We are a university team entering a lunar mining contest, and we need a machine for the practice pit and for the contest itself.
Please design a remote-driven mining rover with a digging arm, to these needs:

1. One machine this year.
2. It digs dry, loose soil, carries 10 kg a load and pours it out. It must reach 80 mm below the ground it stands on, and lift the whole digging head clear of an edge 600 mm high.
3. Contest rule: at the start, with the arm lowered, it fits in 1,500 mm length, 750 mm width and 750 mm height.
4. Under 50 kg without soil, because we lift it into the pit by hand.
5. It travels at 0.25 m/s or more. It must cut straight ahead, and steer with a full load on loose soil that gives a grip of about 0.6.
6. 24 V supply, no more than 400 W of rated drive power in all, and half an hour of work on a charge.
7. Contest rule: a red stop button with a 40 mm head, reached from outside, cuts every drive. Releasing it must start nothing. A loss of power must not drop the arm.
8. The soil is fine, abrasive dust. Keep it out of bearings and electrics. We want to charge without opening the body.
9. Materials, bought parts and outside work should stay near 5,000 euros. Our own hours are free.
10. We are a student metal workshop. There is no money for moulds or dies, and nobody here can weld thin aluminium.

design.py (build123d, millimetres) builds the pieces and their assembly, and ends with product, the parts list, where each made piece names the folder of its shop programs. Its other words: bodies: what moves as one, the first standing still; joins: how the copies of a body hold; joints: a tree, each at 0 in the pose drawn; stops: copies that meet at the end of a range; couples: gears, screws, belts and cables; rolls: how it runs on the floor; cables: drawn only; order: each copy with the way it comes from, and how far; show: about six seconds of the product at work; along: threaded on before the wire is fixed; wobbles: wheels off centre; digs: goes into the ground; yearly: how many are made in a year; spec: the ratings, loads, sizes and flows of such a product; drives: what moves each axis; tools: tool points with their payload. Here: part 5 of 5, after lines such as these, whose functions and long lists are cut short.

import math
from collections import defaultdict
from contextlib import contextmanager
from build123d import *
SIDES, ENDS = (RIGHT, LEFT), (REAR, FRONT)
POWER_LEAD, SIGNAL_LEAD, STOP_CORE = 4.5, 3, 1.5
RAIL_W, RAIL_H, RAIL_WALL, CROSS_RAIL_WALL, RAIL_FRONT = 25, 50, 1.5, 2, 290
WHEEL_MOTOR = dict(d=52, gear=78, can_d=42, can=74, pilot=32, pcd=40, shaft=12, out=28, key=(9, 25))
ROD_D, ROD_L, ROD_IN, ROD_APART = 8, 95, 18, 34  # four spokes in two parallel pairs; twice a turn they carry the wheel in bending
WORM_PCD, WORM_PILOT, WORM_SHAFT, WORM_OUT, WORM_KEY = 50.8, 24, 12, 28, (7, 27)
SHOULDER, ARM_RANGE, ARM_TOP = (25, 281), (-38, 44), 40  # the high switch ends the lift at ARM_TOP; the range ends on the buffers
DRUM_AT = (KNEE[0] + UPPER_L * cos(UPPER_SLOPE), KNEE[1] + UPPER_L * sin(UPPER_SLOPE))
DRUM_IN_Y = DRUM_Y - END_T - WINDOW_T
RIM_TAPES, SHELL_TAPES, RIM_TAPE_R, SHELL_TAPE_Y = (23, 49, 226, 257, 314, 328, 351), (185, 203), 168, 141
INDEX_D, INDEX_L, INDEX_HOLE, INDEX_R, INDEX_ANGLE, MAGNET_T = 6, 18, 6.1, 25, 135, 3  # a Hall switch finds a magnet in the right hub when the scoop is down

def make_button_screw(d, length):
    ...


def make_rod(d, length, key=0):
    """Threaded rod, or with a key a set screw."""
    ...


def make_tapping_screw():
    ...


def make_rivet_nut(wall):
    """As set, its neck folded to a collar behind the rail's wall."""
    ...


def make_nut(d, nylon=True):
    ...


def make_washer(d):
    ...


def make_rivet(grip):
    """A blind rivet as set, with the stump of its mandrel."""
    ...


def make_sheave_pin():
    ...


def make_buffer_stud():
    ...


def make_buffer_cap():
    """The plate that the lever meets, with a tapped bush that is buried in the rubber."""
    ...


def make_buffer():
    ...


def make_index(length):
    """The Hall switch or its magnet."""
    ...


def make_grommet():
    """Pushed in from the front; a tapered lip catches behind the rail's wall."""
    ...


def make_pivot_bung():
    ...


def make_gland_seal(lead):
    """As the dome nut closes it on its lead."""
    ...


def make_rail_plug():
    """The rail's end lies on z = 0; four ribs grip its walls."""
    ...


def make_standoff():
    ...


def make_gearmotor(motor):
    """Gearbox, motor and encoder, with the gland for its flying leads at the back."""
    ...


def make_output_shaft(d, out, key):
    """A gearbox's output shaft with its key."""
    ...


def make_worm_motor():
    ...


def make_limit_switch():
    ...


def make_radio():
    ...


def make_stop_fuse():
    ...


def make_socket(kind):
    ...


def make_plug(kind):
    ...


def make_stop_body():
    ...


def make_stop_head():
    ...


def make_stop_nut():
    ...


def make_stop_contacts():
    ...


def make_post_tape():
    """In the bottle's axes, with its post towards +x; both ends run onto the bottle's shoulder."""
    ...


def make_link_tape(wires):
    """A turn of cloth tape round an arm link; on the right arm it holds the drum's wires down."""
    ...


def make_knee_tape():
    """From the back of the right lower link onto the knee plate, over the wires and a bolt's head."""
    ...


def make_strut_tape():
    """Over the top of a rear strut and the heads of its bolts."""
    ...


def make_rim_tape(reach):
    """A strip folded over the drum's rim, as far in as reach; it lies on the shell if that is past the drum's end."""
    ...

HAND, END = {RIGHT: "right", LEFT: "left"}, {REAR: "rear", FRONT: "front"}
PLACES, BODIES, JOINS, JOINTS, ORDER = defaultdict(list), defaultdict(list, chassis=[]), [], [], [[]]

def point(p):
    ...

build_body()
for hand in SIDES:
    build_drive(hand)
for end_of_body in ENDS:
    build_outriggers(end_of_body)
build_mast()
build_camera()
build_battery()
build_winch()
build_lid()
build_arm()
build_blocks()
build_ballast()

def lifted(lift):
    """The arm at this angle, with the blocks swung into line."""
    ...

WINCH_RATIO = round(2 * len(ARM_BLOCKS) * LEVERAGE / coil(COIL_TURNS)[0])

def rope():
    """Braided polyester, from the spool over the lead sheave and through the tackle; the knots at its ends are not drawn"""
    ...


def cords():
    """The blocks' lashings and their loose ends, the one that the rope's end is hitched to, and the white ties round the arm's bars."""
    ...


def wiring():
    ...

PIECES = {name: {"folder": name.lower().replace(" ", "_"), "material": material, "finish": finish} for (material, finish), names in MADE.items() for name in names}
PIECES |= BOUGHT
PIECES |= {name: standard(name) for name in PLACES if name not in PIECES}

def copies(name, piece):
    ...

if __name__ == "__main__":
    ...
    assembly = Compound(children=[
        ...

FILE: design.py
        *copies("Gland seal 4.5", make_gland_seal(POWER_LEAD)),  # Gland seal 4.5
        *copies("Grommet 1.5", make_grommet()),  # Grommet 1.5
        *copies("Index magnet", make_index(MAGNET_T)),  # Index magnet
        *copies("Index switch", make_index(INDEX_L)),  # Index switch
        *copies("Knee tape", make_knee_tape()),  # Knee tape
        *copies("Limit switch", make_limit_switch()),  # Limit switch
        *copies("Link tape", make_link_tape(wires=False)),  # Link tape
        *copies("Lock nut M3", make_nut(3)),  # Lock nut M3
        *copies("Lock nut M4", make_nut(4)),  # Lock nut M4
        *copies("Lock nut M5", make_nut(5)),  # Lock nut M5
        *copies("Lock nut M6", make_nut(6)),  # Lock nut M6
        *copies("Lock nut M8", make_nut(8)),  # Lock nut M8
        *copies("Lock nut M10", make_nut(10)),  # Lock nut M10
        *copies("Motor plug", make_plug("Motor")),  # Motor plug
        *copies("Motor socket", make_socket("Motor")),  # Motor socket
        *copies("Nut M8", make_nut(8, nylon=False)),  # Nut M8
        *copies("Pivot bung", make_pivot_bung()),  # Pivot bung
        *copies("Post tape", make_post_tape()),  # Post tape
        *copies("Radio", make_radio()),  # Radio
        *copies("Rail plug", make_rail_plug()),  # Rail plug
        *copies("Rim tape", make_rim_tape(DRUM_IN_Y)),  # Rim tape
        *copies("Rivet grip 1.6", make_rivet(1.6)),  # Rivet grip 1.6
        *copies("Rivet grip 2.8", make_rivet(2.8)),  # Rivet grip 2.8
        *copies("Rivet grip 3", make_rivet(3)),  # Rivet grip 3
        *copies("Rivet grip 3.5", make_rivet(3.5)),  # Rivet grip 3.5
        *copies("Rivet grip 7", make_rivet(7)),  # Rivet grip 7
        *copies("Rivet nut M4 grip 1.5", make_rivet_nut(RAIL_WALL)),  # Rivet nut M4 grip 1.5
        *copies("Rivet nut M4 grip 2", make_rivet_nut(CROSS_RAIL_WALL)),  # Rivet nut M4 grip 2
        *copies("Screw M3x6", make_button_screw(3, 6)),  # Screw M3x6
        *copies("Screw M3x20", make_button_screw(3, 20)),  # Screw M3x20
        *copies("Screw M4x10", make_button_screw(4, 10)),  # Screw M4x10
        *copies("Screw M4x12", make_button_screw(4, 12)),  # Screw M4x12
        *copies("Screw M5x6", make_button_screw(5, 6)),  # Screw M5x6
        *copies("Screw M5x8", make_button_screw(5, 8)),  # Screw M5x8
        *copies("Screw M5x10", make_button_screw(5, 10)),  # Screw M5x10
        *copies("Screw M5x12", make_button_screw(5, 12)),  # Screw M5x12
        *copies("Screw M5x20", make_button_screw(5, 20)),  # Screw M5x20
        *copies("Screw M5x30", make_button_screw(5, 30)),  # Screw M5x30
        *copies("Screw M5x35", make_button_screw(5, 35)),  # Screw M5x35
        *copies("Screw M5x40", make_button_screw(5, 40)),  # Screw M5x40
        *copies("Screw M5x50", make_button_screw(5, 50)),  # Screw M5x50
        *copies("Screw M5x55", make_button_screw(5, 55)),  # Screw M5x55
        *copies("Screw M5x60", make_button_screw(5, 60)),  # Screw M5x60
        *copies("Screw M6x12", make_button_screw(6, 12)),  # Screw M6x12
        *copies("Screw M6x30", make_button_screw(6, 30)),  # Screw M6x30
        *copies("Screw M6x35", make_button_screw(6, 35)),  # Screw M6x35
        *copies("Screw M6x45", make_button_screw(6, 45)),  # Screw M6x45
        *copies("Screw M6x55", make_button_screw(6, 55)),  # Screw M6x55
        *copies("Screw M8x20", make_button_screw(8, 20)),  # Screw M8x20
        *copies("Screw M8x50", make_button_screw(8, 50)),  # Screw M8x50
        *copies("Screw M8x60", make_button_screw(8, 60)),  # Screw M8x60
        *copies("Set screw M4x6", make_rod(4, 6, key=2)),  # Set screw M4x6
        *copies("Set screw M5x6", make_rod(5, 6, key=2.5)),  # Set screw M5x6
        *copies("Set screw M5x10", make_rod(5, 10, key=2.5)),  # Set screw M5x10
        *copies("Sheave pin", make_sheave_pin()),  # Sheave pin
        *copies("Shell tape", make_rim_tape(SHELL_TAPE_Y)),  # Shell tape
        *copies("Six-way plug", make_plug("Six-way")),  # Six-way plug
        *copies("Six-way socket", make_socket("Six-way")),  # Six-way socket
        *copies("Spoke rod", make_rod(ROD_D, ROD_L)),  # Spoke rod
        *copies("Standoff", make_standoff()),  # Standoff
        *copies("Stop buffer", make_buffer()),  # Stop buffer
        *copies("Stop buffer cap", make_buffer_cap()),  # Stop buffer cap
        *copies("Stop buffer stud", make_buffer_stud()),  # Stop buffer stud
        *copies("Stop button body", make_stop_body()),  # Stop button body
        *copies("Stop button contacts", make_stop_contacts()),  # Stop button contacts
        *copies("Stop button head", make_stop_head()),  # Stop button head
        *copies("Stop button nut", make_stop_nut()),  # Stop button nut
        *copies("Stop fuse", make_stop_fuse()),  # Stop fuse
        *copies("Strut tape", make_strut_tape()),  # Strut tape
        *copies("Supply plug", make_plug("Supply")),  # Supply plug
        *copies("Supply socket", make_socket("Supply")),  # Supply socket
        *copies("Tapping screw", make_tapping_screw()),  # Tapping screw
        *copies("Three-way plug", make_plug("Three-way")),  # Three-way plug
        *copies("Three-way socket", make_socket("Three-way")),  # Three-way socket
        *copies("Washer M5", make_washer(5)),  # Washer M5
        *copies("Washer M6", make_washer(6)),  # Washer M6
        *copies("Wheel motor", make_gearmotor(WHEEL_MOTOR)),  # Wheel motor
        *copies("Wheel motor shaft", make_output_shaft(WHEEL_MOTOR["shaft"], WHEEL_MOTOR["out"], WHEEL_MOTOR["key"])),  # Wheel motor shaft
        *copies("Winch motor", make_worm_motor()),  # Winch motor
        *copies("Winch motor shaft", make_output_shaft(WORM_SHAFT, WORM_OUT, WORM_KEY)),  # Winch motor shaft
        *copies("Wire tape", make_link_tape(wires=True)),  # Wire tape
    ])

WHEELS, FRONT_OUTRIGGERS = [f"{HAND[s]} wheel" for s in SIDES], [f"front {HAND[s]} outrigger" for s in SIDES]

product = {
    "name": "Drum-type lunar mining rover",
    "yearly": 1,
    "pieces": PIECES,
    "bodies": dict(BODIES),
    "joins": JOINS,
    "joints": JOINTS,
    "stops": [{"joint": "shoulder", "at": ARM_RANGE[1], "between": [f"Stop lever-{k}", f"Stop buffer cap-{k}"]} for k in (1, 2)],
    "couples": [{"follows": "winch", "drive": "shoulder", "ratio": -WINCH_RATIO, "cable": True}],
    "drives": [
        *[{"joint": name, "by": [f"Wheel motor-{k + 1}", f"Wheel motor shaft-{k + 1}"], "rated": 20, "peak": 40, "speed": 144} for k, name in enumerate(WHEELS)],
        # 7 N m through spool and tackle at the shortest lever, less 38% for six sheaves. The rope only lifts; the worm holds the arm without power
        {"joint": "shoulder", "by": ["Winch motor-1", "Winch motor shaft-1"], "rated": 160, "peak": 320, "speed": 5.3},
        {"joint": "drum", "by": ["Drum motor-1", "Drum motor shaft-1"], "rated": 30, "peak": 60, "speed": 60},
    ],
    "tools": [{"on": "Core tube-1", "at": point((DRUM_AT[0], 0, DRUM_AT[1])), "payload_kg": 10}],
    "rolls": {"along": [1, 0, 0], "wobbles": True, "wheels": [[name, *[c for c in BODIES[name] if c.startswith(("Cleat", "Rim"))]] for name in WHEELS + FRONT_OUTRIGGERS]},
    "digs": [c for c in BODIES["drum"] if c.startswith(("Blade", "Scoop arm", "Screw M4"))],

    # Rails. Battery: 24 V, 10 Ah, through the 40 A fuse and the contactor to the board's inlet, 6 mm2 leads. 5 V, 1 A: the board's converter, for logic, encoders, radio and camera.
    # Stop: main fuse, 2 A fuse, the NC contact of the button on the mast, the contactor's coil, battery minus. It cuts the board and every drive, and serves as the off switch.
    # Twisting it out starts nothing: a resistor holds the bridges off until the operator arms them by radio. Charging: the capped socket, to the pack's own fused lead.
    # Each motor has a 10 A fuse and a DRV8245 bridge, which limits it to its gearbox's peak torque: wheels 7.6 A, drum 5.5 A.
    # The winch's limit is set below its gearbox's 8.3 A, by trial: it lifts 10 kg of soil but stalls well short of 20 kg, which would tip the rover.
    # A lead of several cores is drawn as one cable, and the lugs and boots on the studs are left out
    # Wheels: a motor lead and an encoder lead each, through the floor's glands.
    # Winch: a motor lead and an encoder lead. When it pays out and the arm doesn't follow, the drum has landed, and the winch stops before the rope hangs slack.
    # Drum: two purple motor wires and the red lead of encoder and index switch, through the right rail, along the right arm and through the hollow pivot.
    # Shoulder: the 5 V read head has a lead to its input. The two 24 V limit switches have a lead each to their shared plug; a gate on the board takes the winch's
    # drive away in the direction of a switch that has tripped or lost its lead, whatever the program does. Radio: serial lead to the board, leads to camera and aerial.
    "cables": [rope(), *cords(), *wiring()],
    "order": ORDER[0],
    # With 10 kg and the arm low, a third of the weight is on the drive wheels, so it cuts straight ahead. It hauls and steers with the arm at its top,
    # where they carry 61% and a skid turn asks a grip of 0.6
    "show": [
        {"move": {"roll": 300}, "seconds": 0.8},
        {"move": {**lifted(-27), "drum": 150}, "seconds": 1},
        {"move": {"roll": 420, "drum": 690}, "seconds": 1.8, "steady": True},
        {"move": lifted(ARM_TOP), "seconds": 1.3},
        {"move": {"roll": 100}, "seconds": 0.8},
        {"move": {"drum": 0}, "seconds": 1.3},
    ],
    # The bead of silicone that closes the folded corners is left out
    "spec": {"grams": 37000, "volts": 24, "watts": 400, "run_hours": 0.5},
}
